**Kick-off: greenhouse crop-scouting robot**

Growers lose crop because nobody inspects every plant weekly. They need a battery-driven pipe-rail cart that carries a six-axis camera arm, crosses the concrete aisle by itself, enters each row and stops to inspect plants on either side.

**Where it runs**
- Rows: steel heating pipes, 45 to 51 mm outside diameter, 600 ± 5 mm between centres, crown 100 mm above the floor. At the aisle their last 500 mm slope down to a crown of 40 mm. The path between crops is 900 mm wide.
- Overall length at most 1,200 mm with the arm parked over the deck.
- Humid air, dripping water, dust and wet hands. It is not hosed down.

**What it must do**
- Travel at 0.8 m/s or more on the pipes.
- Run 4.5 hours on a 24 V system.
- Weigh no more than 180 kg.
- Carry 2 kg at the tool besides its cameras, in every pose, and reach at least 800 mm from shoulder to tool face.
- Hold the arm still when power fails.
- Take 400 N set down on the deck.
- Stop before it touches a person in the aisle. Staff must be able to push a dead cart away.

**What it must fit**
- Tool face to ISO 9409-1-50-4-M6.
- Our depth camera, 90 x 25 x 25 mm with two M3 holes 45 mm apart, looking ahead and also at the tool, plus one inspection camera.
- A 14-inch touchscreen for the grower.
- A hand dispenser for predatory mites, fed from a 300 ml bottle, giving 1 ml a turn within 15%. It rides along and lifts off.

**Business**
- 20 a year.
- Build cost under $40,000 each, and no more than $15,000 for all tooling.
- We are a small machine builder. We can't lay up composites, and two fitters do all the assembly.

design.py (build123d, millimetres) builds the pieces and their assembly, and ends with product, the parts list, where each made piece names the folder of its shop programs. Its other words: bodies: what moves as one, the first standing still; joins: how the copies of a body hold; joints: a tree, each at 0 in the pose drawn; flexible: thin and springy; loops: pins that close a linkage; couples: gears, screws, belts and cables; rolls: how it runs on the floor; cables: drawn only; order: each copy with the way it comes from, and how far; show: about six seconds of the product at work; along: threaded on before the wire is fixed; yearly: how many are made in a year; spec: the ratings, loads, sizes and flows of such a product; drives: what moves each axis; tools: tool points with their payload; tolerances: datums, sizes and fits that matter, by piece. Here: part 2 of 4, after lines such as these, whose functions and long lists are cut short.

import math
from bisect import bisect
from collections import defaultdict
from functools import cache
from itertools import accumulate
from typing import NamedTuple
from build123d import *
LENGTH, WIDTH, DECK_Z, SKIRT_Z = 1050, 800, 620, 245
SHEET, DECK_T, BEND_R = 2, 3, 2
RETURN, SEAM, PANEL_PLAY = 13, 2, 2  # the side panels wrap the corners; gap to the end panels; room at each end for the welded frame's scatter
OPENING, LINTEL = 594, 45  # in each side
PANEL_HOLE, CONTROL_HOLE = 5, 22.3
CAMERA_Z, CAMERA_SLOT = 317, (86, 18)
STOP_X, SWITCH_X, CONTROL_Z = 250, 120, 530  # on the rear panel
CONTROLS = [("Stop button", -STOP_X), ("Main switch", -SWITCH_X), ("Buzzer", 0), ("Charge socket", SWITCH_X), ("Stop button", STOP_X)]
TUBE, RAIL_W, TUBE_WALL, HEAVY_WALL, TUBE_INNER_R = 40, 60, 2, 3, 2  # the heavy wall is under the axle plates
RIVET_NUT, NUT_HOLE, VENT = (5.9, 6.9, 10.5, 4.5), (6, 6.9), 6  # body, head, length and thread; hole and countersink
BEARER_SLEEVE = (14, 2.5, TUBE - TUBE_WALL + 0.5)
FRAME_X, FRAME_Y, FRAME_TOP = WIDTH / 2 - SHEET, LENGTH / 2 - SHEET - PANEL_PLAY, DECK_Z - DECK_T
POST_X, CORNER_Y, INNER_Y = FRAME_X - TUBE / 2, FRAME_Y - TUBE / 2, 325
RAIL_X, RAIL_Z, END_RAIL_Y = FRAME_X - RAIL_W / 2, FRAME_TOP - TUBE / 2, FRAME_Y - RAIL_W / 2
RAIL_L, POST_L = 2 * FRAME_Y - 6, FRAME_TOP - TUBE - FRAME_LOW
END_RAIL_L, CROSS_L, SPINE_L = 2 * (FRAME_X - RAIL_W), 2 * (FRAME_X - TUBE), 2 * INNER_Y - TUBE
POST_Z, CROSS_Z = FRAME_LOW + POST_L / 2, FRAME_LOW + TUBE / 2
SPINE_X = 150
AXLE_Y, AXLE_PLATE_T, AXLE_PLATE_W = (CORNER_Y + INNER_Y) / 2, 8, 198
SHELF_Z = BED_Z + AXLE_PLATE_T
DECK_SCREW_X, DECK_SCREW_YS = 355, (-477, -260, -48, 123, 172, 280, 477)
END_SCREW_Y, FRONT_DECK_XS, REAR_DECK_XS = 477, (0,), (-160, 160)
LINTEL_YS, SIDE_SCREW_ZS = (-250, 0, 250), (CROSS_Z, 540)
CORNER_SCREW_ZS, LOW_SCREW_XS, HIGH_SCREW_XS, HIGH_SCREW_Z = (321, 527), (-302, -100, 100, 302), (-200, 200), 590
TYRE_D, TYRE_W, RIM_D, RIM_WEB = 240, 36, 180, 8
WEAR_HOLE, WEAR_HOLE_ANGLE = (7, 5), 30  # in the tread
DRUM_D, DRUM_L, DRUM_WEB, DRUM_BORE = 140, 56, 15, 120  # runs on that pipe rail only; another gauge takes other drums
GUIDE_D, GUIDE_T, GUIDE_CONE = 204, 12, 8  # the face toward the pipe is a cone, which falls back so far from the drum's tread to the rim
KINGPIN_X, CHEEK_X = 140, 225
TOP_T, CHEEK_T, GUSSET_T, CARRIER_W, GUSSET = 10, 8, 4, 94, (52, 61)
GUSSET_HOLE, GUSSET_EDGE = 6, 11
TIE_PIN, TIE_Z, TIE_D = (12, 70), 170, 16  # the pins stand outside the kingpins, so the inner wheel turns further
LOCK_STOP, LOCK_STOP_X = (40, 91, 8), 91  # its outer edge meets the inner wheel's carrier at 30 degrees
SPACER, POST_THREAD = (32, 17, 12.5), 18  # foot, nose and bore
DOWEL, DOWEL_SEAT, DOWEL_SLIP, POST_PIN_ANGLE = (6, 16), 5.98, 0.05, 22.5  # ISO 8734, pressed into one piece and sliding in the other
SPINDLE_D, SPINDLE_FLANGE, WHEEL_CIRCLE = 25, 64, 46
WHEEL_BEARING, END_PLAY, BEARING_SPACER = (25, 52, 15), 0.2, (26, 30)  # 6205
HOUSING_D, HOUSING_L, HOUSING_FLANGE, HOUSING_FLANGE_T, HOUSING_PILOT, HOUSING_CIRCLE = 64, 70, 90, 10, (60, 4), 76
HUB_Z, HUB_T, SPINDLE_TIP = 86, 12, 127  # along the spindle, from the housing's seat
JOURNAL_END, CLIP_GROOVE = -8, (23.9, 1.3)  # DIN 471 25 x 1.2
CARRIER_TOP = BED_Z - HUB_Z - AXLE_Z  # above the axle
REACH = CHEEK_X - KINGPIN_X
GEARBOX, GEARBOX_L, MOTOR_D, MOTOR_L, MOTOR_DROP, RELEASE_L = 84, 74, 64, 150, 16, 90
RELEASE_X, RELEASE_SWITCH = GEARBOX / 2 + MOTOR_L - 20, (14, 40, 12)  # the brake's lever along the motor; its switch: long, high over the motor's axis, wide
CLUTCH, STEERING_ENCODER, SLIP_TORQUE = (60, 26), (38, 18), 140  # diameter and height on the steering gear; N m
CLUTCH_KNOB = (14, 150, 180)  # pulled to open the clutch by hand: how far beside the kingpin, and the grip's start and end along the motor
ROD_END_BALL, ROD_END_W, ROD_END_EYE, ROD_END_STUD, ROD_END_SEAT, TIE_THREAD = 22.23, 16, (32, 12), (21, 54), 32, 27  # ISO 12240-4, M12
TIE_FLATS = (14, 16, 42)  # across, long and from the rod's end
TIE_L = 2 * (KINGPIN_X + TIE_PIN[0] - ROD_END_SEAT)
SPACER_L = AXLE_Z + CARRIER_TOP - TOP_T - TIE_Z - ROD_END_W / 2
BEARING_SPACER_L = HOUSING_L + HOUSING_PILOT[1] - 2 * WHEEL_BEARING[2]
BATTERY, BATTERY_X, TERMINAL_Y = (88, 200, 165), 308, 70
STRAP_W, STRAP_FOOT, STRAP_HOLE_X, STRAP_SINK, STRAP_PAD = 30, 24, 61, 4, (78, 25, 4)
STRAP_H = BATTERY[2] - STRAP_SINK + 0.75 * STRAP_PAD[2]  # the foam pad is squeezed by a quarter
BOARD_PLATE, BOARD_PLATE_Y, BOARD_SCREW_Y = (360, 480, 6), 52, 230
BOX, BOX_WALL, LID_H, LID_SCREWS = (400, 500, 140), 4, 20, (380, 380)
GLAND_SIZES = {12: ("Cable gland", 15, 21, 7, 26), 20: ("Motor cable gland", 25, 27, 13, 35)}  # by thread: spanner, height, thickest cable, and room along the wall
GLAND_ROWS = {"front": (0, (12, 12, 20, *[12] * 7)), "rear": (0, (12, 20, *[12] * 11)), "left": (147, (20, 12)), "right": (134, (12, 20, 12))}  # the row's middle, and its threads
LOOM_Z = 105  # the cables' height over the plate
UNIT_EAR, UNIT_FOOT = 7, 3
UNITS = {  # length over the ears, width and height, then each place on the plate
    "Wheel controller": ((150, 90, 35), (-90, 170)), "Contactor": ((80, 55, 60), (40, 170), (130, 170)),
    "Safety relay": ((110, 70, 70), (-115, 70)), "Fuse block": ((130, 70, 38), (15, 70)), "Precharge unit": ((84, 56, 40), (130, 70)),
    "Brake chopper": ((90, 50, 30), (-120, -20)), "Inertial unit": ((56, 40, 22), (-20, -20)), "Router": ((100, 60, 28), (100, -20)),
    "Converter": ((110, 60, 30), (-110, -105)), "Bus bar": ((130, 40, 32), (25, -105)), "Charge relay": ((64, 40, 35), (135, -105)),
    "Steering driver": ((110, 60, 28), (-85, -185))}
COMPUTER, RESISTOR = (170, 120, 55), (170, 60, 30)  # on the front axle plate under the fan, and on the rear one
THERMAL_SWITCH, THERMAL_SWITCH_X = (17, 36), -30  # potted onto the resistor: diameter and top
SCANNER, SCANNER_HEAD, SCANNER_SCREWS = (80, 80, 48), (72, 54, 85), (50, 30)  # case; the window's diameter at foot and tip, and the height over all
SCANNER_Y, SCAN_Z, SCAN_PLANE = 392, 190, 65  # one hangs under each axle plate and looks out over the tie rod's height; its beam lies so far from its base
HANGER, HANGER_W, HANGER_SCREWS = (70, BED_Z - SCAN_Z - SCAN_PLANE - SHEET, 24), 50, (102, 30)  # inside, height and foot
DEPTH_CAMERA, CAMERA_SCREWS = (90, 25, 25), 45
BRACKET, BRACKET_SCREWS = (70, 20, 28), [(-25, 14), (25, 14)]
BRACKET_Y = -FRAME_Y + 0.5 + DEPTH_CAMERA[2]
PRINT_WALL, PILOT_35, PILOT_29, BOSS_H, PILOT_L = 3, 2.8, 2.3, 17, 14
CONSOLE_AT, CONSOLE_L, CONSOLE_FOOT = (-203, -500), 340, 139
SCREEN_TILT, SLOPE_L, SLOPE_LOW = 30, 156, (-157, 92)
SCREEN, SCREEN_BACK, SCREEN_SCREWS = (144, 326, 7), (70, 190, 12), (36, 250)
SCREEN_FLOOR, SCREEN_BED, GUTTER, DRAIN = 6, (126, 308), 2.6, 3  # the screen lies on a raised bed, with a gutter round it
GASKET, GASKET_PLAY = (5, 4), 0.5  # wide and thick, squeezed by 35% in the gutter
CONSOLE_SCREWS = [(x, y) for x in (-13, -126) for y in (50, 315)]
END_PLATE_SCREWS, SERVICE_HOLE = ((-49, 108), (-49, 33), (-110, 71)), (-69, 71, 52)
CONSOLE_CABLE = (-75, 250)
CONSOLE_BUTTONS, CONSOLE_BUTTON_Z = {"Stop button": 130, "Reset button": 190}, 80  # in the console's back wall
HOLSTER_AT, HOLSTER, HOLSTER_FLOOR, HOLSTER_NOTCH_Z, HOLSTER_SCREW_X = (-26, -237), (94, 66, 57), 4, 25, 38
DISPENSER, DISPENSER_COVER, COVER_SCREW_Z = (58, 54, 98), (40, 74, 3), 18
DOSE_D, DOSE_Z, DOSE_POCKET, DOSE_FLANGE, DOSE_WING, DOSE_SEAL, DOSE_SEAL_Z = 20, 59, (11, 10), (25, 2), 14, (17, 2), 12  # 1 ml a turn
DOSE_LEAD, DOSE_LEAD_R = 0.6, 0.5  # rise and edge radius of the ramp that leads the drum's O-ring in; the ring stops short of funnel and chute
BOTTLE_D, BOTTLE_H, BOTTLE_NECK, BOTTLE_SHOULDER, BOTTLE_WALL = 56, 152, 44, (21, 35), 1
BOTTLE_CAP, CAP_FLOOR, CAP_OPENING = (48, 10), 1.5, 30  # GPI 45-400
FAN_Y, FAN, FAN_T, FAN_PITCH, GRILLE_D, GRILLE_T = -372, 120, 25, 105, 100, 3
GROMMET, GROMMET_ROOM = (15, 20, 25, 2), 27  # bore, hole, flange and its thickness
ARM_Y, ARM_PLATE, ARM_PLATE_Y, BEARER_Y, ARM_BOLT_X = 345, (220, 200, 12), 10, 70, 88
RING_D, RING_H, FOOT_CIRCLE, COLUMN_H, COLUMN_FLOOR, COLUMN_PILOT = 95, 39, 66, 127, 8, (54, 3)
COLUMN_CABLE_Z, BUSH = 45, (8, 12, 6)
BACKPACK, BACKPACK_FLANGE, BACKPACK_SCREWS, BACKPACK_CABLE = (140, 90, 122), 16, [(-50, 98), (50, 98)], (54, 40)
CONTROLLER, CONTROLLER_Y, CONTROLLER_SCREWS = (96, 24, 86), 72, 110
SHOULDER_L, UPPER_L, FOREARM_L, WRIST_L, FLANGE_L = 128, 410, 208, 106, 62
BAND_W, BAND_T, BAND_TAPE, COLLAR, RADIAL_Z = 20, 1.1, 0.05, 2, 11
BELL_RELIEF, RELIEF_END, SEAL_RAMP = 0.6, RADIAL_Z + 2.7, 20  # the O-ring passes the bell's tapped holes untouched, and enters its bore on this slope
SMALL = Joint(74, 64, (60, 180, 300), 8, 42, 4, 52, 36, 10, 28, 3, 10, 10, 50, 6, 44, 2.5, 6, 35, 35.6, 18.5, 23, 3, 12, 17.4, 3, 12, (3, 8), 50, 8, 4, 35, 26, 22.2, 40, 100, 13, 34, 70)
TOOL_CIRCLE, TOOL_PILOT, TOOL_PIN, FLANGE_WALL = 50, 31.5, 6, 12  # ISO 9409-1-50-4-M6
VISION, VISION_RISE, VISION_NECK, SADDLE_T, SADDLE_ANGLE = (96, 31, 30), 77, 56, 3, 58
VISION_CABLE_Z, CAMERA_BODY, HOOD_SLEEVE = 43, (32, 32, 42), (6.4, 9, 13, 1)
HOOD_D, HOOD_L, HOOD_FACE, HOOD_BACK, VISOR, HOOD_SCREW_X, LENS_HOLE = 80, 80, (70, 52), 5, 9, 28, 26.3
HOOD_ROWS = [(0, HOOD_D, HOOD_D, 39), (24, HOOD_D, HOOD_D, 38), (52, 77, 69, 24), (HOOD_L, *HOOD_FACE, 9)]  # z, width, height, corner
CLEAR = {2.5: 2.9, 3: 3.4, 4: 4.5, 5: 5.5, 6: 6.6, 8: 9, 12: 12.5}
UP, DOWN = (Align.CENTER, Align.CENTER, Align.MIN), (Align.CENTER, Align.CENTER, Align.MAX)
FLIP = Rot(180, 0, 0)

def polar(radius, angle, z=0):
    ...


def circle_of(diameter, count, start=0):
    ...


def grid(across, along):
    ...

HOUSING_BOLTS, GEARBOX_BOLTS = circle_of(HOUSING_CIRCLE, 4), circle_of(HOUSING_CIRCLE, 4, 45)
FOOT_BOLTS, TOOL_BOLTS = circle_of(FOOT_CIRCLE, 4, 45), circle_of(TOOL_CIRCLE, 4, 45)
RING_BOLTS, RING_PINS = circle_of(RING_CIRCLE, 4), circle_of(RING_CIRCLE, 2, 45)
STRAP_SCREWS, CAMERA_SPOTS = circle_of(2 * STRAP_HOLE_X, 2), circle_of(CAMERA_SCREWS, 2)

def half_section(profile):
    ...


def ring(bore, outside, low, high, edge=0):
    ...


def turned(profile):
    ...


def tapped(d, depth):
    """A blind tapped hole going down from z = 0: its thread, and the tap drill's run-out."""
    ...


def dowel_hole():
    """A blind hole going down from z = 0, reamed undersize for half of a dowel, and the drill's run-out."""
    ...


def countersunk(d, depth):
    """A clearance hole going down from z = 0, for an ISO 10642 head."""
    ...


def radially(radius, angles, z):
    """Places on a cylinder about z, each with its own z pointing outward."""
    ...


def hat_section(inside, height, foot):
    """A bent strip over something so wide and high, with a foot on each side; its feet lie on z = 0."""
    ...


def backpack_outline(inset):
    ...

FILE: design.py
def make_connector_housing():
    """Wraps the back of the column and covers the arm's controller. It lifts off over the plugged harness."""
    with BuildPart() as housing:
        extrude(backpack_outline(0), -BACKPACK[1])
        fillet([e for e in housing.edges() if e.center().Z > 1], 4)
        extrude(Pos(0, PRINT_WALL) * backpack_outline(PRINT_WALL), 2 * PRINT_WALL - BACKPACK[1], mode=Mode.SUBTRACT)
        with BuildSketch():
            Circle(RING_D / 2 + 0.5 + PRINT_WALL)
            split(bisect_by=Plane.XZ.offset(-1), keep=Keep.BOTTOM)
        extrude(amount=BACKPACK[2] - 9)
        with BuildSketch():  # the flange at its back
            with Locations((0, BACKPACK[1] - PRINT_WALL)):
                RectangleRounded(BACKPACK[0] - 10, BACKPACK_FLANGE + PRINT_WALL, 2, align=(Align.CENTER, Align.MIN))
            with Locations(*BACKPACK_SCREWS):
                Circle(PANEL_HOLE / 2, mode=Mode.SUBTRACT)
        extrude(amount=PRINT_WALL)
        Cylinder(RING_D / 2 + 0.5, BACKPACK[2], align=UP, mode=Mode.SUBTRACT)
        with Locations((0, RING_D / 2)):
            Box(BUSH[1] + 2, 12, RING_H + COLUMN_CABLE_Z + 5, align=UP, mode=Mode.SUBTRACT)  # the harness
        with Locations(*[Pos(-55, 0, z) * Rot(90, 0, 0) for z in (78, 94)]):
            Cylinder(3.5, 2 * PRINT_WALL + 1, mode=Mode.SUBTRACT)  # vents
    return housing.part


def make_arm_controller():
    with BuildPart() as controller:
        Box(*CONTROLLER, align=UP)
        fillet(controller.edges().filter_by(Axis.Y).group_by(Axis.Z)[-1], 6)
        Box(CONTROLLER_SCREWS + 2 * UNIT_EAR, CONTROLLER[1], UNIT_FOOT, align=UP)
        with Locations(*circle_of(CONTROLLER_SCREWS, 2)):
            Hole(CLEAR[4] / 2)
    return controller.part


def flange_profile():
    j, floor = SMALL, FLANGE_L - FLANGE_WALL
    return [(j.seat / 2, COLLAR, 0.5), (j.rebate / 2, COLLAR, 0.3), (j.rebate / 2, BAND_W), (j.skin / 2, BAND_W, 0.3), (j.skin / 2, FLANGE_L, 1), (TOOL_PILOT / 2, FLANGE_L, 0.5), (TOOL_PILOT / 2, floor, 0.5), (j.seat / 2, floor)]


SADDLE_SCREWS = radially(SMALL.skin / 2, (-SADDLE_ANGLE, SADDLE_ANGLE), FLANGE_L - VISION[2] + 10)


def make_tool_flange():
    """Its x points to the vision module."""
    with BuildPart() as flange:
        revolve(half_section(flange_profile()), Axis.Z)
        with Locations(*TOOL_BOLTS):
            Hole(3)  # M6
        with Locations((TOOL_CIRCLE / 2, 0)):
            Hole(TOOL_PIN / 2)
        with Locations(*radially(SMALL.rebate / 2, SMALL.radial, RADIAL_Z)):
            add(countersunk(4, 7), mode=Mode.SUBTRACT)
        with Locations(*SADDLE_SCREWS):
            Hole(1.5, 7)  # M3
        with Locations(*radially(SMALL.skin / 2, [0], VISION_CABLE_Z)):
            Hole(BUSH[1] / 2, 7)
    return flange.part


def make_vision_housing():
    """In the tool flange's coordinates: a saddle, a neck and a pocket for the depth camera."""
    wide, high, deep = VISION
    seat, back = SMALL.skin / 2 + 0.05, FLANGE_L - deep
    with BuildPart() as housing:
        with BuildSketch(Plane.XY.offset(back)):
            Circle(seat + SADDLE_T)
            Polygon((0, 0), tuple(polar(120, -SADDLE_ANGLE - 9))[:2], tuple(polar(120, SADDLE_ANGLE + 9))[:2], align=None, mode=Mode.INTERSECT)
            with Locations((VISION_RISE, 0)):
                RectangleRounded(high, wide, 14)
            Polygon((20, -VISION_NECK / 2 + 4), (46, -VISION_NECK / 2 + 2), (VISION_RISE - 10, -VISION_NECK / 2 - 8), (VISION_RISE - 10, VISION_NECK / 2 + 8), (46, VISION_NECK / 2 - 2), (20, VISION_NECK / 2 - 4), align=None)
            Circle(seat, mode=Mode.SUBTRACT)
        extrude(amount=deep)
        with BuildSketch(Plane.XY.offset(FLANGE_L)):
            with Locations((VISION_RISE, 0)):
                SlotOverall(DEPTH_CAMERA[0] + 0.8, DEPTH_CAMERA[1] + 0.8, rotation=90)
        extrude(amount=-DEPTH_CAMERA[2], mode=Mode.SUBTRACT)
        with Locations(*[(VISION_RISE, y, back) for y in (-CAMERA_SCREWS / 2, CAMERA_SCREWS / 2)]):
            Hole(CLEAR[3] / 2)
        with Locations(*[place * Pos(0, 0, SADDLE_T - 0.3) for place in SADDLE_SCREWS]):
            Hole(CLEAR[3] / 2, 6)
            Cylinder(3.5, 4, align=UP, mode=Mode.SUBTRACT)
        with Locations(*radially(VISION_RISE, [0], VISION_CABLE_Z)):
            Hole(5, VISION_RISE - 30)  # the camera's lead
    return housing.part


def make_depth_camera():
    """Its back lies on z = 0 and it looks along z."""
    long, high, deep = DEPTH_CAMERA
    with BuildPart() as camera:
        with BuildSketch():
            SlotOverall(long, high)
        extrude(amount=deep)
        chamfer(camera.edges().group_by(Axis.Z)[-1], 0.8)
        with Locations(*[(x, 0, deep) for x in (-32, -17, 3, 32)]):
            Hole(4, 0.8)  # lenses and projector
        with Locations(*CAMERA_SPOTS):
            Cylinder(1.5, 6, align=UP, mode=Mode.SUBTRACT)
    return camera.part


def hood_loft(inset):
    """From the round flange to the oblong face."""
    with BuildPart() as skin:
        for z, wide, high, corner in HOOD_ROWS:
            with BuildSketch(Plane.XY.offset(z)):
                RectangleRounded(high - 2 * inset, wide - 2 * inset, corner - inset)
        loft()
    return skin.part


def make_camera_hood():
    with BuildPart() as hood:
        add(hood_loft(0))
        add(hood_loft(2.5).split(Plane.XY.offset(HOOD_BACK)), mode=Mode.SUBTRACT)
        Cylinder(TOOL_PILOT / 2 - 0.15, 4, align=DOWN)
        with Locations((TOOL_CIRCLE / 2, 0)):
            Cylinder(TOOL_PIN / 2 - 0.15, 5, align=DOWN)
        chamfer(hood.edges().sort_by(Axis.Z)[0], 0.5)  # the pin's lead-in
        with Locations(*[(0, y, HOOD_L) for y in (-HOOD_SCREW_X - 1, HOOD_SCREW_X + 1)]):
            Box(9, 10.5, 14, align=DOWN)
        with Locations(*[(0, y, HOOD_L) for y in (-HOOD_SCREW_X, HOOD_SCREW_X)]):
            Hole(PILOT_29 / 2, 11)
        Hole(TOOL_PILOT / 2 - 2)
        with Locations(*TOOL_BOLTS):
            Cylinder(HOOD_SLEEVE[1] / 2 + 0.15, HOOD_BACK, align=UP, mode=Mode.SUBTRACT)
    return hood.part


def make_hood_front():
    wide, high = HOOD_FACE
    with BuildPart() as front:
        with BuildSketch():
            RectangleRounded(high, wide, 9)
        extrude(amount=PRINT_WALL)
        with BuildSketch(Plane.XY.offset(PRINT_WALL)):  # the visor
            RectangleRounded(high, wide, 9)
            RectangleRounded(high - 5, wide - 5, 6.5, mode=Mode.SUBTRACT)
            with Locations((high / 2 - 7, 0)):
                Rectangle(high, wide + 2, align=(Align.MAX, Align.CENTER), mode=Mode.SUBTRACT)
        extrude(amount=VISOR)
        Hole(LENS_HOLE / 2)
        with Locations((0, -HOOD_SCREW_X), (0, HOOD_SCREW_X)):
            Hole(3.3 / 2)
    return front.part


def make_camera_lens():
    return turned([(0, -12), (13, -12, 0.8), (13, 0), (16, 0), (16, 5, 1), (11, 5), (7, 2), (0, 3)])


def make_camera_body():
    with BuildPart() as camera:
        with Locations((0, 0, -PRINT_WALL)):
            Box(*CAMERA_BODY, align=DOWN)
            fillet(camera.edges().filter_by(Axis.Z), 3)
            Hole(13, 12)
    return camera.part


# ================================================================ frame: box tube along x, drilled for M4 rivet nuts after welding
def tube_holes(piece):
    """Where a frame member takes a rivet nut: the point on its face, and the way out of that face."""
    top, side, wide = TUBE / 2, TUBE / 2, RAIL_W / 2
    if piece in ("Left rail", "Right rail"):
        out = 1 if piece == "Left rail" else -1
        return [((y, out * (DECK_SCREW_X - RAIL_X), top), (0, 0, 1)) for y in DECK_SCREW_YS] + [((y, out * wide, 0), (0, out, 0)) for y in LINTEL_YS]
    if piece in ("Front rail", "Rear rail"):
        xs = FRONT_DECK_XS if piece == "Front rail" else REAR_DECK_XS
        return [((x, END_RAIL_Y - END_SCREW_Y, top), (0, 0, 1)) for x in xs] + [((x, -wide, HIGH_SCREW_Z - RAIL_Z), (0, -1, 0)) for x in HIGH_SCREW_XS]
    inner = [((z - POST_Z, 0, top), (0, 0, 1)) for z in SIDE_SCREW_ZS]
    return {"Inner post": inner, "End member": [((x, -side, 0), (0, -1, 0)) for x in LOW_SCREW_XS],
            "Corner post A": inner + [((z - POST_Z, side, 0), (0, 1, 0)) for z in CORNER_SCREW_ZS],
            "Corner post B": inner + [((z - POST_Z, -side, 0), (0, -1, 0)) for z in CORNER_SCREW_ZS],
            "Spine": [((BOARD_PLATE_Y + y, 0, top), (0, 0, 1)) for y in (-BOARD_SCREW_Y, BOARD_SCREW_Y)]}.get(piece, [])


MEMBERS = {  # length, width, wall, and whether welding shuts both its ends
    "Left rail": (RAIL_L, RAIL_W, TUBE_WALL, False), "Right rail": (RAIL_L, RAIL_W, TUBE_WALL, False), "Front rail": (END_RAIL_L, RAIL_W, TUBE_WALL, True), "Rear rail": (END_RAIL_L, RAIL_W, TUBE_WALL, True),
    "Corner post A": (POST_L, TUBE, TUBE_WALL, False), "Corner post B": (POST_L, TUBE, TUBE_WALL, False), "Inner post": (POST_L, TUBE, TUBE_WALL, False),
    "End member": (CROSS_L, TUBE, HEAVY_WALL, True), "Inner member": (CROSS_L, TUBE, HEAVY_WALL, True), "Spine": (SPINE_L, TUBE, TUBE_WALL, True), "Arm bearer": (END_RAIL_L, TUBE, TUBE_WALL, True)}


def make_member(piece):
    (length, wide, wall, shut), (bore, mouth) = MEMBERS[piece], (d / 2 for d in NUT_HOLE)
    with BuildPart() as member:
        with BuildSketch(Plane.YZ):
            RectangleRounded(wide, TUBE, TUBE_INNER_R + wall)
            RectangleRounded(wide - 2 * wall, TUBE - 2 * wall, TUBE_INNER_R, mode=Mode.SUBTRACT)
        extrude(amount=length / 2, both=True)
        for point, out in tube_holes(piece):
            with Locations(Plane(point, z_dir=out)):
                add(turned([(0, 0.5), (mouth + 0.5, 0.5), (bore, bore - mouth), (bore, -wall - 1), (0, -wall - 1)]), mode=Mode.SUBTRACT)
        if shut:
            with Locations(Pos(0, 0, -TUBE / 2) * FLIP):
                Hole(VENT / 2, wall + 1)  # vents the weld's heat, and drains
        if piece == "Arm bearer":
            with Locations((-ARM_BOLT_X, 0), (ARM_BOLT_X, 0)):
                Hole(CLEAR[8] / 2)
                Cylinder(BEARER_SLEEVE[0] / 2 + 0.25, TUBE, align=DOWN, mode=Mode.SUBTRACT)
    return member.part


def make_bearer_sleeve():
    """Goes up through the bearer's lower wall, so that the arm plate's bolt doesn't crush the tube"""
    outside, wall, long = BEARER_SLEEVE
    return turned(ring(outside - 2 * wall, outside, 0, long))


def drive_taps(x=0):
    """M6 round a spindle: four for the bearing housing, and four between them for a gear motor."""
    return [(x + u, v) for u, v in HOUSING_BOLTS + GEARBOX_BOLTS]


def axle_plate_taps():
    """The plate's +y points out to the end of the cart."""
    return {6: drive_taps(-KINGPIN_X) + drive_taps(KINGPIN_X),
            5: [(side * BATTERY_X + x, y) for side in (-1, 1) for x, y in STRAP_SCREWS] + shifted((0, SCANNER_Y - AXLE_Y), grid(*HANGER_SCREWS)),
            4: ears(COMPUTER[0]) + [(x, -BRACKET_Y - y - AXLE_Y) for x, y in BRACKET_SCREWS]}


AXLE_PINS = [(x + u, v) for x in (-KINGPIN_X, KINGPIN_X) for u, v in circle_of(HOUSING_CIRCLE, 2, POST_PIN_ANGLE)]


def axle_plate_outline():
    with BuildSketch() as plate:
        Rectangle(CROSS_L - 6, AXLE_PLATE_W)
        Rectangle(2 * POST_X + 14, 2 * STRAP_W)
        with Locations((-KINGPIN_X, 0), (KINGPIN_X, 0)):
            Circle(HOUSING_PILOT[0] / 2 + 0.2, mode=Mode.SUBTRACT)
        with Locations((-215, -40), (215, -40)):
            Circle(14, mode=Mode.SUBTRACT)  # drains
    return plate.sketch


def plate_with(outline, thickness, holes):
    with BuildPart() as plate:
        extrude(outline, thickness)
        for d, spots in holes.items():
            with Locations(*spots):
                Hole(d / 2)
    return plate.part


def make_axle_plate():
    return plate_with(axle_plate_outline(), AXLE_PLATE_T, {**axle_plate_taps(), DOWEL[0] + DOWEL_SLIP: AXLE_PINS})


def lock_stop_outline():
    with BuildSketch() as stop:
        RectangleRounded(*LOCK_STOP[:2], 2, align=(Align.CENTER, Align.MIN))
    return stop.sketch


def make_lock_stop():
    return plate_with(lock_stop_outline(), LOCK_STOP[2], {})


ARM_BOLTS = grid(2 * ARM_BOLT_X, 2 * BEARER_Y)
CONTROLLER_SPOTS = [(x, CONTROLLER_Y) for x in (-CONTROLLER_SCREWS / 2, CONTROLLER_SCREWS / 2)]


def arm_plate_outline():
    with BuildSketch() as plate:
        with Locations((0, ARM_PLATE_Y)):
            RectangleRounded(*ARM_PLATE[:2], 8)
        with Locations(BACKPACK_CABLE):
            Circle(GROMMET_ROOM / 2, mode=Mode.SUBTRACT)
    return plate.sketch


def make_arm_plate():
    with BuildPart() as plate:
        add(plate_with(arm_plate_outline(), ARM_PLATE[2], {4: CONTROLLER_SPOTS + BACKPACK_SCREWS, CLEAR[8]: RING_BOLTS, DOWEL[0] + DOWEL_SLIP: RING_PINS}))
        with Locations(*[(x, y, ARM_PLATE[2]) for x, y in ARM_BOLTS]):
            add(countersunk(8, ARM_PLATE[2]), mode=Mode.SUBTRACT)
    return plate.part


# ================================================================ panels
DECK_SCREWS = [(side * DECK_SCREW_X, y) for side in (-1, 1) for y in DECK_SCREW_YS] + [(x, -END_SCREW_Y) for x in FRONT_DECK_XS] + [(x, END_SCREW_Y) for x in REAR_DECK_XS]
SIDE_SCREWS = [(y, RAIL_Z) for y in LINTEL_YS] + [(y, z) for y in (-CORNER_Y, -INNER_Y, INNER_Y, CORNER_Y) for z in SIDE_SCREW_ZS]
END_SCREWS = [(x, z) for x in (-POST_X, POST_X) for z in CORNER_SCREW_ZS] + [(x, CROSS_Z) for x in LOW_SCREW_XS] + [(x, HIGH_SCREW_Z) for x in HIGH_SCREW_XS]


def shifted(origin, spots):
    return [(origin[0] + x, origin[1] + y) for x, y in spots]


CONSOLE_SPOTS = shifted(CONSOLE_AT, CONSOLE_SCREWS)
HOLSTER_SPOTS = shifted(HOLSTER_AT, circle_of(2 * HOLSTER_SCREW_X, 2))
FAN_SPOTS = shifted((0, FAN_Y), grid(FAN_PITCH, FAN_PITCH))
BACKPACK_SPOTS = shifted((0, ARM_Y), CONTROLLER_SPOTS + BACKPACK_SCREWS)
GROMMET_SPOTS = [*shifted(CONSOLE_AT, [CONSOLE_CABLE]), *shifted((0, ARM_Y), [BACKPACK_CABLE])]


def deck_outline():
    with BuildSketch() as deck:
        RectangleRounded(WIDTH, LENGTH, BEND_R + SHEET)
        for d, spots in ((PANEL_HOLE, DECK_SCREWS), (4, CONSOLE_SPOTS + HOLSTER_SPOTS), (CLEAR[4], FAN_SPOTS), (PANEL_HOLE + 1, BACKPACK_SPOTS), (GRILLE_D + 0.8, [(0, FAN_Y)]),
                         (RING_D + 2, [(0, ARM_Y)]), (GROMMET[1], GROMMET_SPOTS)):
            with Locations(*spots):
                Circle(d / 2, mode=Mode.SUBTRACT)
    return deck.sketch


def make_deck():
    with BuildPart() as deck:
        extrude(deck_outline(), DECK_T)
    return deck.part


def side_outline(length):
    """x runs along the cart, and y is the height over the floor."""
    with BuildSketch() as side:
        with Locations((0, SKIRT_Z)):
            Rectangle(length, FRAME_TOP - SKIRT_Z, align=(Align.CENTER, Align.MIN))
        with Locations((0, DECK_Z - LINTEL)):
            RectangleRounded(OPENING, DECK_Z, 2, align=(Align.CENTER, Align.MAX), mode=Mode.SUBTRACT)
        fillet([v for v in side.vertices() if v.Y < SKIRT_Z + 1 and abs(v.X) < OPENING / 2 + 1], 3)
        with Locations(*SIDE_SCREWS):
            Circle(PANEL_HOLE / 2, mode=Mode.SUBTRACT)
    return side.sketch


def make_side_panel():
    x, mid = (LENGTH - SHEET) / 2, SHEET / 2
    with BuildPart() as panel:
        with BuildSketch(Plane.XZ):
            with BuildLine():
                FilletPolyline((-x, RETURN), (-x, mid), (x, mid), (x, RETURN), radius=BEND_R + mid)
            trace(line_width=SHEET)
        extrude(amount=-DECK_Z)
        extrude(side_outline(LENGTH + 2), RETURN, mode=Mode.INTERSECT)
    return panel.part

def end_outline(front):
    with BuildSketch() as end:
        with Locations((0, SKIRT_Z)):
            RectangleRounded(WIDTH - 2 * (RETURN + SEAM), FRAME_TOP - SEAM - SKIRT_Z, 1, align=(Align.CENTER, Align.MIN))
        with Locations(*END_SCREWS):
            Circle(PANEL_HOLE / 2, mode=Mode.SUBTRACT)
        if front:
            with Locations((0, CAMERA_Z)):
                RectangleRounded(*CAMERA_SLOT, 4, mode=Mode.SUBTRACT)
        else:
            with Locations(*[(x, CONTROL_Z) for _, x in CONTROLS]):
                Circle(CONTROL_HOLE / 2, mode=Mode.SUBTRACT)
    return end.sketch


def make_front_panel():
    return plate_with(end_outline(True), SHEET, {})


def make_rear_panel():
    return plate_with(end_outline(False), SHEET, {})


# ================================================================ running gear; z runs outward along a spindle from the housing's seat
def housing_profile():
    (_, outside, wide), (pilot, deep) = WHEEL_BEARING, HOUSING_PILOT
    r, shoulder = outside / 2 + 0.015, wide - deep + END_PLAY  # H7: the outer rings slide
    return [(r, -deep, 0.5), (pilot / 2, -deep, 0.5), (pilot / 2, 0), (HOUSING_FLANGE / 2, 0, 0.5), (HOUSING_FLANGE / 2, HOUSING_FLANGE_T, 0.5), (HOUSING_D / 2, HOUSING_FLANGE_T), (HOUSING_D / 2, HOUSING_L, 1),
            (r, HOUSING_L, 0.5), (r, HOUSING_L - wide), (r - 3, HOUSING_L - wide), (r - 3, shoulder), (r, shoulder)]


def bearing_spacer_profile():
    bore, outside = (d / 2 for d in BEARING_SPACER)
    return [(bore, 0), (outside, 0, 0.3), (outside, BEARING_SPACER_L, 0.3), (bore, BEARING_SPACER_L)]


def make_bearing_spacer():
    """Between the inner rings, so that neither is pressed on through its balls."""
    return turned(bearing_spacer_profile())


def make_bearing_housing():
    with BuildPart() as housing:
        revolve(half_section(housing_profile()), Axis.Z)
        with Locations(*HOUSING_BOLTS):
            Hole(CLEAR[6] / 2)
    return housing.part


CLIP_Z = -HOUSING_PILOT[1] - 0.1 - CLIP_GROOVE[1]
JOURNAL, SEAT_ENDS = SPINDLE_D / 2 + 0.004, (WHEEL_BEARING[2] - HOUSING_PILOT[1] + 1, HOUSING_L - WHEEL_BEARING[2] - 1)
SPINDLE_RELIEF = [(JOURNAL, SEAT_ENDS[0]), (SPINDLE_D / 2 - 0.2, SEAT_ENDS[0] + 1), (SPINDLE_D / 2 - 0.2, SEAT_ENDS[1] - 1), (JOURNAL, SEAT_ENDS[1])]


def spindle_profile(tail):
    journal, end, floor, pilot = JOURNAL, tail.d / 2 - 0.01, CLIP_GROOVE[0] / 2, SPINDLE_D / 2 - 0.03
    step = [(end, JOURNAL_END), (journal, JOURNAL_END, 0.6)] if journal - end > 1 else [(end, JOURNAL_END - 2), (journal, JOURNAL_END)]  # it leads the bearings in
    return [(0, tail.end), (end, tail.end, 1), *step, (journal, CLIP_Z), (floor, CLIP_Z), (floor, CLIP_Z + CLIP_GROOVE[1]), (journal, CLIP_Z + CLIP_GROOVE[1]),
            *SPINDLE_RELIEF, (journal, HOUSING_L), (15.5, HOUSING_L), (15.5, HUB_Z - HUB_T), (SPINDLE_FLANGE / 2, HUB_Z - HUB_T, 0.8), (SPINDLE_FLANGE / 2, HUB_Z, 0.8), (pilot, HUB_Z), (pilot, SPINDLE_TIP, 2), (0, SPINDLE_TIP)]


WHEEL_BOLTS = circle_of(WHEEL_CIRCLE, 4, 45)
FLANGE_PINS, POST_PINS, CARRIER_PINS = circle_of(HOUSING_CIRCLE, 2, 90 - POST_PIN_ANGLE), circle_of(WHEEL_CIRCLE, 2), circle_of(WHEEL_CIRCLE, 2, 90)


def key_outline(tail):
    with BuildSketch(Plane.YZ.offset(tail.floor)) as key:
        with Locations((0, tail.key_z)):
            SlotOverall(tail.key[2], tail.keyway, rotation=90)
    return key.sketch


def make_spindle(tail):
    with BuildPart() as spindle:
        revolve(half_section(spindle_profile(tail)), Axis.Z)
        with Locations(*WHEEL_BOLTS):
            Hole(4)  # M8
        extrude(key_outline(tail), tail.key[1], mode=Mode.SUBTRACT)
    return spindle.part


def make_key(wide, high, long):
    with BuildPart() as key:
        with BuildSketch():
            SlotOverall(long, wide)
        extrude(amount=high)
        chamfer(key.edges().group_by(Axis.Z)[0] + key.edges().group_by(Axis.Z)[-1], 0.3)
    return key.part


def make_circlip():
    inner = CLIP_GROOVE[0] / 2
    with BuildPart() as clip:
        with BuildSketch():
            with Locations((0, 0.6)):
                Circle(inner + 2.4)
            with Locations((0, -0.6 * inner)):
                Rectangle(12.2, inner, align=(Align.CENTER, Align.MAX))
            Circle(inner + 4.4, mode=Mode.INTERSECT)
            Circle(inner, mode=Mode.SUBTRACT)
            Rectangle(4.2, 2 * inner, align=(Align.CENTER, Align.MAX), mode=Mode.SUBTRACT)
            with Locations((-4.1, -13.7), (4.1, -13.7)):
                Circle(1, mode=Mode.SUBTRACT)
        extrude(amount=1.2)
    return clip.part


def post_profile():
    pilot, deep = HOUSING_PILOT
    return [(12.5, -deep, 0.5), (pilot / 2, -deep, 0.5), (pilot / 2, 0), (HOUSING_FLANGE / 2, 0, 0.5), (HOUSING_FLANGE / 2, HOUSING_FLANGE_T, 0.5), (HOUSING_D / 2, HOUSING_FLANGE_T), (HOUSING_D / 2, HUB_Z, 1), (12.5, HUB_Z, 0.5)]


def make_rear_post():
    with BuildPart() as post:
        revolve(half_section(post_profile()), Axis.Z)
        with Locations(*HOUSING_BOLTS):
            Hole(CLEAR[6] / 2)
        with Locations(*[(x, y, HUB_Z) for x, y in WHEEL_BOLTS]):
            add(tapped(8, POST_THREAD), mode=Mode.SUBTRACT)
        with Locations(*FLANGE_PINS):
            Hole(DOWEL_SEAT / 2)
        with Locations(*[(x, y, HUB_Z) for x, y in POST_PINS]):
            add(dowel_hole(), mode=Mode.SUBTRACT)
    return post.part


TIE_PINS = [(TIE_PIN[0], -TIE_PIN[1]), TIE_PIN]


def carrier_top_outline():
    """About the kingpin; x points to the wheel."""
    half, ear = CARRIER_W / 2, TIE_PIN[1] + 18
    with BuildSketch() as top:
        Polygon((-38, -20), (-6, -ear), (28, -ear), (38, -half), (REACH, -half), (REACH, half), (38, half), (28, ear), (-6, ear), (-38, 20), align=None)
        fillet(top.vertices().filter_by_position(Axis.X, -40, 40), 6)
        Circle(SPINDLE_D / 2 + 0.15, mode=Mode.SUBTRACT)
    return top.sketch


def make_carrier_top():
    return plate_with(carrier_top_outline(), TOP_T, {CLEAR[12]: TIE_PINS, CLEAR[8]: WHEEL_BOLTS, DOWEL[0] + DOWEL_SLIP: CARRIER_PINS})


def cheek_outline():
    with BuildSketch() as cheek:
        Circle(CARRIER_W / 2)
        Rectangle(CARRIER_W, CARRIER_TOP - TOP_T, align=(Align.CENTER, Align.MIN))
        Circle(HOUSING_PILOT[0] / 2 + 0.2, mode=Mode.SUBTRACT)
    return cheek.sketch


def make_carrier_cheek():
    return plate_with(cheek_outline(), CHEEK_T, {6: drive_taps()})


def gusset_outline():
    with BuildSketch() as gusset:
        Rectangle(*GUSSET, align=Align.MAX)
        fillet(gusset.vertices().sort_by_distance((-GUSSET[0], -GUSSET[1]))[0], 5)
        with Locations((-GUSSET_EDGE, -GUSSET_EDGE), (GUSSET_EDGE - GUSSET[0], GUSSET_EDGE - GUSSET[1])):
            Circle(GUSSET_HOLE / 2, mode=Mode.SUBTRACT)
    return gusset.sketch


def make_carrier_gusset():
    return plate_with(gusset_outline(), GUSSET_T, {})


def drum_profile():
    bore, web = SPINDLE_D / 2, DRUM_L - DRUM_WEB
    return [(DRUM_BORE / 2, 0, 1), (DRUM_D / 2, 0, 3), (DRUM_D / 2, DRUM_L, 0.5), (bore, DRUM_L, 0.5), (bore, web, 1), (DRUM_BORE / 2, web, 3)]


def make_rail_drum():
    with BuildPart() as drum:
        revolve(half_section(drum_profile()), Axis.Z)
        with Locations(*WHEEL_BOLTS):
            Hole(CLEAR[8] / 2)
    return drum.part


def guide_profile():
    return [(SPINDLE_D / 2, 0, 0.5), (DRUM_D / 2, 0), (GUIDE_D / 2, GUIDE_CONE), (GUIDE_D / 2, GUIDE_T, 1), (SPINDLE_D / 2, GUIDE_T, 0.5)]


def make_guide_flange():
    """Its cone leads the drum onto the pipe, and stands off the pipe's flank to give the side play."""
    with BuildPart() as guide:
        revolve(half_section(guide_profile()), Axis.Z)
        with Locations(*WHEEL_BOLTS):
            Hole(CLEAR[8] / 2)
    return guide.part


def make_wheel_rim():
    r = RIM_D / 2
    with BuildPart() as rim:
        revolve(half_section([(SPINDLE_D / 2 + 0.05, 0), (r, 0), (r, TYRE_W - 2), (r - 5, TYRE_W - 2, 1), (r - 9, RIM_WEB + 10), (56, RIM_WEB + 10), (50, RIM_WEB), (SPINDLE_D / 2 + 0.05, RIM_WEB)]), Axis.Z)
        with Locations(*WHEEL_BOLTS):
            Hole(CLEAR[8] / 2)
    return rim.part


def make_tyre():
    with BuildPart() as tyre:
        revolve(half_section(ring(RIM_D, TYRE_D, 0, TYRE_W)), Axis.Z)
        fillet(tyre.edges().filter_by(GeomType.CIRCLE).group_by(SortBy.RADIUS)[-1], 5)
        for z in (TYRE_W / 3, 2 * TYRE_W / 3):
            revolve(half_section(ring(TYRE_D - 2, TYRE_D + 2, z - 0.75, z + 0.75)), Axis.Z, mode=Mode.SUBTRACT)
        with Locations(*radially(TYRE_D / 2, [WEAR_HOLE_ANGLE], TYRE_W / 2)):
            Hole(WEAR_HOLE[0] / 2, WEAR_HOLE[1])
    return tyre.part


def tie_rod_profile():
    return ring(0, TIE_D, 0, TIE_L, 0.8)


def make_tie_rod():
    """Tapped right-handed at z = 0 and left-handed at the far end: turned by its flats, it sets the toe."""
    flats, long, place = TIE_FLATS
    with BuildPart() as rod:
        revolve(half_section(tie_rod_profile()), Axis.Z)
        with Locations(FLIP, Pos(0, 0, TIE_L)):
            add(tapped(12, TIE_THREAD), mode=Mode.SUBTRACT)
        with Locations((0, 0, TIE_L - place)), PolarLocations(TIE_D / 2, 2):
            Box(TIE_D - flats, TIE_D, long, mode=Mode.SUBTRACT)
    return rod.part


def spacer_profile():
    foot, nose, bore = (d / 2 for d in SPACER)
    return [(bore, 0), (nose, 0), (nose, 1), (foot, 10), (foot, SPACER_L, 0.5), (bore, SPACER_L)]


def make_tie_spacer():
    return turned(spacer_profile())


def make_rod_end():
    """The ball's bore is z, and the stud points along x."""
    with BuildPart() as eye:
        Cylinder(ROD_END_EYE[0] / 2, ROD_END_EYE[1])
        fillet(eye.edges().filter_by(GeomType.CIRCLE), 1.5)
        add(Rot(0, 90, 0) * turned([(0, 13), (5.8, 13), (5.8, ROD_END_STUD[0] - 2), (6, ROD_END_STUD[0]), (6, ROD_END_STUD[1], 1), (0, ROD_END_STUD[1])]))
        Sphere(ROD_END_BALL / 2 + 0.03, mode=Mode.SUBTRACT)
    return eye.part


def make_rod_end_ball():
    with BuildPart() as ball:
        Sphere(ROD_END_BALL / 2)
        Box(ROD_END_BALL + 1, ROD_END_BALL + 1, ROD_END_W, mode=Mode.INTERSECT)
        Hole(6)
    return ball.part


def make_gear_motor(braked):
    """Right-angle box with a hollow shaft along z, seated on either face; the motor points along x"""
    with BuildPart() as case:
        Box(GEARBOX, GEARBOX, GEARBOX_L, align=UP)
        fillet(case.edges().filter_by(Axis.Z), 10)
        with Locations(Pos(GEARBOX / 2 - 10, -MOTOR_DROP, GEARBOX_L / 2) * Rot(0, 90, 0)):
            add(turned([(0, 0), (24, 0), (24, 12), (MOTOR_D / 2, 14), (MOTOR_D / 2, MOTOR_L - 35), (MOTOR_D / 2 - 3, MOTOR_L - 35), (MOTOR_D / 2 - 3, MOTOR_L + 10, 3), (0, MOTOR_L + 10)]))
        add(turned([(0, 0), (20, 0), (20, 4), (17.6, 4), (17.6, 20), (20, 20), (20, GEARBOX_L - 20), (17.6, GEARBOX_L - 20), (17.6, GEARBOX_L - 4), (20, GEARBOX_L - 4), (20, GEARBOX_L), (0, GEARBOX_L)]), mode=Mode.SUBTRACT)
        with Locations(*GEARBOX_BOLTS):
            Hole(CLEAR[6] / 2)
        if braked:  # the brake's release lever, reached under the side opening, and the switch that it opens
            with Locations(Pos(RELEASE_X, -MOTOR_DROP, GEARBOX_L / 2) * Rot(-90, 0, 0)):
                add(turned([(0, 0), (4, 0), (4, RELEASE_L - 30), (8, RELEASE_L - 30, 2), (8, RELEASE_L, 3), (0, RELEASE_L)]))
            with Locations((RELEASE_X + 5, -MOTOR_DROP, GEARBOX_L / 2)):
                Box(*RELEASE_SWITCH, align=(Align.MIN, Align.MIN, Align.CENTER))
        else:  # covers of the slip clutch, and of the encoder that reads the hollow shaft itself
            (wide, high), (narrow, cap) = CLUTCH, STEERING_ENCODER
            add(Pos(0, 0, GEARBOX_L) * turned([(20, 0), (wide / 2, 0), (wide / 2, high, 2), (narrow / 2, high), (narrow / 2, high + cap, 2), (0, high + cap), (0, 2), (20, 2)]))
            aside, grip, end = CLUTCH_KNOB
            with Locations(Pos(0, aside, GEARBOX_L + high / 2) * Rot(0, 90, 0)):
                add(turned([(0, 20), (4, 20), (4, grip), (8, grip, 2), (8, end, 3), (0, end)]))
    return case.part


def make_gear_motor_shaft(tail):
    with BuildPart() as shaft:
        add(turned([(tail.d / 2, 4, 0.8), (17.55, 4), (17.55, 20.1), (19.9, 20.1), (19.9, GEARBOX_L - 20.1), (17.55, GEARBOX_L - 20.1), (17.55, GEARBOX_L - 4), (tail.d / 2, GEARBOX_L - 4, 0.8)]))
        Box(tail.d + 2 * tail.hub_depth, tail.key[0] + 0.04, 2 * GEARBOX_L, mode=Mode.SUBTRACT)  # two keyways
    return shaft.part


# ================================================================ electrics in the body
def make_battery_pad():
    with BuildPart() as pad:
        Box(*STRAP_PAD, align=UP)
    return pad.part


def make_battery():
    with BuildPart() as battery:
        Box(*BATTERY, align=UP)
        fillet(battery.edges().filter_by(Axis.Z), 5)
        chamfer(battery.edges().group_by(Axis.Z)[-1], 2)
        with Locations((0, -TERMINAL_Y, BATTERY[2]), (0, TERMINAL_Y, BATTERY[2])):
            Cylinder(9, 10, align=UP)
        with Locations((0, 0, BATTERY[2] - STRAP_SINK)):
            Box(BATTERY[0], STRAP_W + 1, STRAP_SINK, align=UP, mode=Mode.SUBTRACT)  # the lid's channel for a strap
        chamfer([e for e in battery.edges().filter_by(Axis.Y) if e.length < 2 * STRAP_W and abs(e.center().Y) < 1], 1.5)
    return battery.part


def make_battery_strap():
    with BuildPart() as strap:
        extrude(hat_section(BATTERY[0] + 1, STRAP_H, STRAP_FOOT), STRAP_W / 2, both=True)
        with Locations(*STRAP_SCREWS):
            Hole(CLEAR[5] / 2)
    return strap.part


def ears(length):
    return [(UNIT_EAR - length / 2, 0), (length / 2 - UNIT_EAR, 0)]


def make_unit(length, width, height):
    """A bought box on a foot with two ears, a row of terminals along each long edge."""
    with BuildPart() as unit:
        Box(length, width, UNIT_FOOT, align=UP)
        Box(length - 4 * UNIT_EAR, width, height - 6, align=UP)
        fillet(unit.edges().filter_by(Axis.Z), 2)
        with Locations((0, 8 - width / 2), (0, width / 2 - 8)):
            Box(length - 4 * UNIT_EAR - 6, 10, height, align=UP)
        with Locations(*ears(length)):
            Hole(CLEAR[4] / 2)
    return unit.part


def make_brake_resistor():
    with BuildPart() as resistor:
        add(make_unit(*RESISTOR))
        with Locations((THERMAL_SWITCH_X, 0)):
            Cylinder(THERMAL_SWITCH[0] / 2, THERMAL_SWITCH[1], align=UP)
    return resistor.part


def make_scanner():
    """Its base is z = 0. The beam turns inside the conical window."""
    (foot, tip, high), case = SCANNER_HEAD, SCANNER[2]
    with BuildPart() as scanner:
        Box(*SCANNER, align=UP)
        fillet(scanner.edges().filter_by(Axis.Z), 8)
        revolve(half_section([(0, case), (foot / 2, case), (tip / 2, high, 2), (0, high)]), Axis.Z)
        with Locations(*grid(*SCANNER_SCREWS)):
            Cylinder(5 / 2, 8, align=UP, mode=Mode.SUBTRACT)  # M5
    return scanner.part


def make_scanner_hanger():
    with BuildPart() as hanger:
        extrude(hat_section(*HANGER), HANGER_W / 2, both=True)
        with Locations(*grid(*HANGER_SCREWS), *grid(*SCANNER_SCREWS)):
            Hole(CLEAR[5] / 2)
    return hanger.part


PLATE_SCREWS = grid(2 * SPINE_X, 2 * BOARD_SCREW_Y)
UNIT_SCREWS = [spot for (length, _, _), *places in UNITS.values() for place in places for spot in shifted(place, ears(length))]
GLAND_Z = BOX_WALL + BOARD_PLATE[2] + LOOM_Z


def gland_at(wall, k):
    """On the box's outer face, with z pointing out."""
    middle, threads = GLAND_ROWS[wall]
    rooms, way = [GLAND_SIZES[d][-1] for d in threads], -1 if wall in ("front", "left") else 1
    along = middle + sum(rooms[:k]) + (rooms[k] - sum(rooms)) / 2
    return Pos(along, way * BOX[1] / 2, GLAND_Z) * Rot(-90 * way, 0, 0) if wall in ("front", "rear") else Pos(way * BOX[0] / 2, along, GLAND_Z) * Rot(0, 90 * way, 0)


GLANDS = [(d, gland_at(wall, k)) for wall, (_, threads) in GLAND_ROWS.items() for k, d in enumerate(threads)]


def electronics_plate_outline():
    with BuildSketch() as plate:
        RectangleRounded(*BOARD_PLATE[:2], 6)
        with Locations(*PLATE_SCREWS):
            Circle(PANEL_HOLE / 2, mode=Mode.SUBTRACT)
    return plate.sketch


def make_electronics_plate():
    return plate_with(electronics_plate_outline(), BOARD_PLATE[2], {4: UNIT_SCREWS})


def box_half(high, hole):
    """An open box on z = 0, with a post for each screw of the lid."""
    with BuildPart() as half:
        with BuildSketch():
            RectangleRounded(*BOX[:2], 3 * BOX_WALL)
        extrude(amount=high)
        with BuildSketch(Plane.XY.offset(BOX_WALL)):
            RectangleRounded(BOX[0] - 2 * BOX_WALL, BOX[1] - 2 * BOX_WALL, 2 * BOX_WALL)
            with Locations(*grid(*LID_SCREWS)):
                Circle(8, mode=Mode.SUBTRACT)
        extrude(amount=high, mode=Mode.SUBTRACT)
        with Locations(*[(x, y, high) for x, y in grid(*LID_SCREWS)]):
            Hole(hole / 2, LID_H)
    return half.part


def make_electronics_box():
    with BuildPart() as box:
        add(box_half(BOX[2], 4))
        with Locations(*PLATE_SCREWS):
            Hole(PANEL_HOLE / 2)
        for size in GLAND_SIZES:
            with Locations(*[place for d, place in GLANDS if d == size]):
                Hole(size / 2, BOX_WALL)  # tapped, pitch 1.5
    return box.part


def make_electronics_lid():
    return box_half(LID_H, CLEAR[4])


def make_cable_gland(d):
    """Its sealing ring lies on z = 0."""
    _, flats, high, thickest, _ = GLAND_SIZES[d]
    r, body, neck, dome = d / 2, flats / 2 - 0.1, d / 2 + 0.2, flats / 2 - 0.3
    with BuildPart() as gland:
        revolve(half_section([(0, -7), (r, -7, 0.7), (r, 0), (body, 0), (body, 5), (neck, 5), (neck, 6), (dome, 6), (dome, high, 2.5), (0, high)]), Axis.Z)
        with BuildSketch(Plane.XY.offset(1), Plane.XY.offset(8)):
            RegularPolygon(flats / 2, 6, major_radius=False)
        extrude(amount=4)
        Hole(thickest / 2 + 0.05)
    return gland.part


def make_camera_bracket():
    """The camera lies against y = 0; the foot points to +y."""
    wide, foot, high = BRACKET
    mid = SHEET / 2
    with BuildPart() as bracket:
        with BuildSketch(Plane.YZ):
            with BuildLine():
                FilletPolyline((mid, high), (mid, mid), (SHEET + foot, mid), radius=BEND_R + mid)
            trace(line_width=SHEET)
        extrude(amount=wide / 2, both=True)
        with Locations(*BRACKET_SCREWS):
            Hole(CLEAR[4] / 2)
        with Locations(*[Pos(x, 0, CAMERA_Z - SHELF_Z) * Rot(90, 0, 0) for x in (-CAMERA_SCREWS / 2, CAMERA_SCREWS / 2)]):
            Hole(CLEAR[3] / 2)
    return bracket.part


def make_stop_head():
    with BuildPart() as button:
        add(turned([(0, -13), (11, -13, 1), (11, 0), (14.75, 0), (14.75, 11, 1), (9, 11), (9, 20), (20, 20, 1.5), (20, 39), (0, 39)]))
        fillet(button.edges().group_by(Axis.Z)[-1], 9)
    return button.part


def make_reset_button():
    return turned([(0, -13), (11, -13, 1), (11, 0), (14.75, 0), (14.75, 11, 1), (11.5, 11), (11.5, 10), (0, 10)])


def make_buzzer():
    """It flashes and beeps while the cart travels"""
    return turned([(0, -13), (11, -13, 1), (11, 0), (14.75, 0), (14.75, 15, 3), (2, 15), (2, 13), (0, 13)])


def make_switch_knob():
    with BuildPart() as knob:
        add(turned([(0, -13), (11, -13, 1), (11, 0), (22, 0), (22, 10, 2), (0, 10)]))
        Box(10, 38, 26, align=UP)
        fillet(knob.edges().group_by(Axis.Z)[-1], 3)
    return knob.part


def make_charge_socket():
    return turned([(0, -13), (11, -13, 1), (11, 0), (16, 0), (16, 4, 1), (12, 4), (12, 14, 1), (9, 14), (9, 3), (0, 3)])


def make_socket_cap():
    """Stretched over the charge socket's collar."""
    return turned([(11.8, 5), (14, 5), (14, 16, 1), (0, 16), (0, 14), (11.8, 14)])


def make_contact_block():
    """Screws onto a control from behind the panel."""
    with BuildPart() as block:
        with Locations((0, 0, -SHEET)):
            Cylinder(14.5, 14, align=DOWN)
            with Locations((0, 0, -14)):
                Box(30, 38, 31, align=DOWN)
            Hole(11, 13)
    return block.part


# ================================================================ on the deck
SLOPE = Pos(SLOPE_LOW[0], 0, SLOPE_LOW[1]) * Rot(0, -SCREEN_TILT, 0) * Pos(SLOPE_L / 2, CONSOLE_L / 2)  # middle of the console's sloping face
BUTTON_SEATS = {button: Pos(0, y, CONSOLE_BUTTON_Z) * Rot(0, 90, 0) for button, y in CONSOLE_BUTTONS.items()}


def console_outline():
    """Across the console; its back wall is x = 0."""
    (x, z), peak = SLOPE_LOW, polar(SLOPE_L, SCREEN_TILT)
    with BuildSketch(Plane.XZ) as outline:
        Polygon((-CONSOLE_FOOT, 0), (0, 0), (0, z + peak.Y - 20), (x + peak.X, z + peak.Y), (x, z), (x - 2, z - 8), (-CONSOLE_FOOT, z - 40), align=None)
        corners = outline.vertices().sort_by(Axis.Y)[2:]
        fillet(corners[0], 40)
        fillet([v for v in outline.vertices() if v.X > -1 and v.Y > 1], 22)
        fillet([v for v in outline.vertices() if v.X < x + 1 or v.Y > z + peak.Y - 1], 3)
    return outline.sketch


def make_console():
    (x, z), rise, w = SLOPE_LOW, math.tan(math.radians(SCREEN_TILT)), PRINT_WALL
    roof, pocket = z - (SCREEN[2] + SCREEN_FLOOR) / math.cos(math.radians(SCREEN_TILT)), (SCREEN[0] + 0.8, SCREEN[1] + 0.8)
    with BuildPart() as console:
        extrude(console_outline(), -CONSOLE_L)
        with BuildSketch(Plane.XZ.offset(-w)):
            Polygon((w - CONSOLE_FOOT, -1), (-w, -1), (-w, z + 48), (-22, roof + (-22 - x) * rise), (x + 7, roof + 7 * rise), (w - CONSOLE_FOOT, z - 38), align=None)
        extrude(amount=2 * w - CONSOLE_L, mode=Mode.SUBTRACT)
        for u, v in CONSOLE_SCREWS:
            with Locations((u + math.copysign(3, u + CONSOLE_FOOT / 2), v)):
                Box(16, 10, BOSS_H, align=UP)
            with Locations((u, v)):
                Cylinder(PILOT_35 / 2, PILOT_L, align=UP, mode=Mode.SUBTRACT)
        with Locations(*[Pos(u, 0, v) * Rot(90, 0, 0) for u, v in END_PLATE_SCREWS]):
            Cylinder(4, 11, align=DOWN)
            Hole(PILOT_29 / 2, 9)
        with Locations(Pos(SERVICE_HOLE[0], 0, SERVICE_HOLE[1]) * Rot(90, 0, 0)):
            Hole(SERVICE_HOLE[2] / 2, w)  # to reach the screen's plug
        with Locations(*BUTTON_SEATS.values()):
            Hole(CONTROL_HOLE / 2, w)
        with Locations(SLOPE):
            Box(*pocket, SCREEN[2], align=DOWN, mode=Mode.SUBTRACT)
            Box(SCREEN_BACK[0] + 2, SCREEN_BACK[1] + 2, SCREEN[2] + SCREEN_FLOOR + w, align=DOWN, mode=Mode.SUBTRACT)
            with Locations(*grid(*SCREEN_SCREWS)):
                Hole(4 / 2, SCREEN[2] + SCREEN_FLOOR + w)
            with Locations(*[Pos(1 - pocket[0] / 2, side * (pocket[1] - DRAIN - 1) / 2, DRAIN / 2 - SCREEN[2] - GUTTER - 0.3) * Rot(0, -90, 0) for side in (-1, 1)]):
                Cylinder(DRAIN / 2, 20, align=UP, mode=Mode.SUBTRACT)  # from the gutter's low corners, out under the overhang
        with BuildSketch(Plane(SLOPE * Pos(0, 0, -SCREEN[2]))):
            Rectangle(*pocket)
            RectangleRounded(*SCREEN_BED, 2, mode=Mode.SUBTRACT)
        extrude(amount=-GUTTER, mode=Mode.SUBTRACT)
    return console.part


def gasket_outline():
    with BuildSketch() as gasket:
        for out, mode in ((GASKET_PLAY + GASKET[0], Mode.ADD), (GASKET_PLAY, Mode.SUBTRACT)):
            RectangleRounded(SCREEN_BED[0] + 2 * out, SCREEN_BED[1] + 2 * out, 2 + out, mode=mode)
    return gasket.sketch


def make_screen_gasket():
    """Soft closed-cell EPDM, self-adhesive below. It runs outside the screen's screws and plug."""
    return plate_with(gasket_outline(), GASKET[1], {})


def make_console_end():
    with BuildPart() as end:
        extrude(console_outline(), PRINT_WALL)
        with Locations(*[Pos(u, 0, v) * Rot(90, 0, 0) for u, v in END_PLATE_SCREWS]):
            Hole(3.3 / 2)
    return end.part


def make_touchscreen():
    with BuildPart() as screen:
        Box(*SCREEN, align=DOWN)
        fillet(screen.edges().filter_by(Axis.Z), 3)
        with Locations((0, 0, -SCREEN[2])):
            Box(*SCREEN_BACK, align=DOWN)
            with Locations(*grid(*SCREEN_SCREWS)):
                Cylinder(1.5, 5, align=UP, mode=Mode.SUBTRACT)
    return screen.part


def make_holster():
    wide, deep, high = HOLSTER
    with BuildPart() as holster:
        Box(*HOLSTER, align=UP)
        fillet(holster.edges().filter_by(Axis.Z), 4)
        chamfer(holster.edges().group_by(Axis.Z)[-1], 1.5)
        with Locations((0, 0, HOLSTER_FLOOR)):
            Box(DISPENSER[0] + 0.8, DISPENSER[1] + 0.8, high, align=UP, mode=Mode.SUBTRACT)
        with Locations((0, -deep / 2, HOLSTER_NOTCH_Z)):
            Box(DISPENSER[0] + 0.8, 20, high, align=UP, mode=Mode.SUBTRACT)
        with Locations((0, deep / 2, DOSE_Z - DOSE_D / 2)):
            Box(DOSE_D + 6, 20, high, align=UP, mode=Mode.SUBTRACT)  # for the drum's wing
        with Locations(*grid(2 * HOLSTER_SCREW_X, deep / 2 + 1)):
            Box(11, deep / 2 - 9, high - 4, align=UP, mode=Mode.SUBTRACT)  # hollow cheeks
        with Locations(*circle_of(2 * HOLSTER_SCREW_X, 2)):
            Cylinder(PILOT_35 / 2, PILOT_L, align=UP, mode=Mode.SUBTRACT)
    return holster.part


DOSE_AXIS = Pos(0, -DISPENSER[1] / 2, DOSE_Z) * Rot(-90, 0, 0)  # z leads inward from the dispenser's front, and y points down
COVER_SCREWS = circle_of(2 * COVER_SCREW_Z, 2, 90)


def make_dispenser_body():
    """Doses carrier with predatory mites from the bottle: a funnel fills the drum's pocket, and half a turn drops it out below. Its inside is"""
    (wide, deep, high), floor, throat = DISPENSER, DISPENSER[2] - BOTTLE_CAP[1], DOSE_POCKET[0] / 2
    way = [(0, 0), (throat + 2, 0), (throat + 2, DOSE_Z), (throat, DOSE_Z), (throat, DOSE_Z + DOSE_D / 2), (CAP_OPENING / 2, floor), (0, floor)]
    bore, shoulder = DOSE_D / 2 + 0.2, DOSE_FLANGE[1] + 0.3
    land = shoulder + DOSE_LEAD / math.tan(math.radians(SEAL_RAMP))
    with BuildPart() as body:
        Box(*DISPENSER, align=UP)
        chamfer(body.edges().filter_by(Axis.Z), 6)
        Box(wide - 10, deep - 10, DOSE_Z - COVER_SCREW_Z - 5, align=UP, mode=Mode.SUBTRACT)
        with Locations((-19.5, 0), (19.5, 0)):
            Box(9, deep - 10, floor - 8, align=UP, mode=Mode.SUBTRACT)
        Cylinder(throat + 2 + PRINT_WALL, DOSE_Z, align=UP)
        revolve(half_section(way), Axis.Z, mode=Mode.SUBTRACT)
        with Locations((0, 0, high)):
            Hole(BOTTLE_CAP[0] / 2 + 0.15, BOTTLE_CAP[1])
        with Locations(DOSE_AXIS * FLIP):
            CounterBoreHole(bore, DOSE_FLANGE[0] / 2 + 0.3, shoulder)
            with Locations(*COVER_SCREWS):
                Hole(PILOT_29 / 2, 9)
        add(DOSE_AXIS * turned([(0, shoulder), (bore + DOSE_LEAD, shoulder), (bore, land), (0, land)]), mode=Mode.SUBTRACT)  # lead-in to ISO 3601-2
        fillet(body.faces(Select.LAST).filter_by(GeomType.CONE).edges().filter_by(GeomType.CIRCLE), DOSE_LEAD_R)
    return body.part


def make_dosing_drum():
    """Along z from its flange; the wing at its far end is turned by hand"""
    r, long, (flange, thick), floor, groove = DOSE_D / 2, DISPENSER[1], DOSE_FLANGE, DOSE_SEAL[0] / 2, 0.7 * DOSE_SEAL[1]
    with BuildPart() as drum:
        revolve(half_section([(0, 0.15), (flange / 2, 0.15), (flange / 2, thick + 0.1), (r, thick + 0.1), (r, DOSE_SEAL_Z - groove), (floor, DOSE_SEAL_Z - groove), (floor, DOSE_SEAL_Z + groove),
                              (r, DOSE_SEAL_Z + groove), (r, long + DOSE_WING, 1), (0, long + DOSE_WING)]), Axis.Z)
        with Locations((0, 0, long + 1)), PolarLocations(r, 2):
            Box(DOSE_D - 5, DOSE_D, DOSE_WING, align=UP, mode=Mode.SUBTRACT)
        with Locations(Pos(0, -r, long / 2) * Rot(90, 0, 0)):
            Hole(DOSE_POCKET[0] / 2, DOSE_POCKET[1])
    return drum.part


def make_dispenser_cover():
    """Keeps the drum in. Its screws lie in two sunk panels; its back is z = 0."""
    wide, high, thick = DISPENSER_COVER
    with BuildPart() as cover:
        with BuildSketch():
            RectangleRounded(wide, high, 4)
        extrude(amount=thick)
        with Locations((0, -15, thick), (0, 15, thick)):
            Box(22, 20, 2, mode=Mode.SUBTRACT)
        with Locations(*COVER_SCREWS):
            Hole(3.3 / 2)
    return cover.part


def make_bottle_cap():
    (outside, high), opening = BOTTLE_CAP, CAP_OPENING / 2
    return turned([(opening, 0), (outside / 2, 0, 0.5), (outside / 2, high), (BOTTLE_NECK / 2, high), (BOTTLE_NECK / 2, CAP_FLOOR), (opening, CAP_FLOOR)])
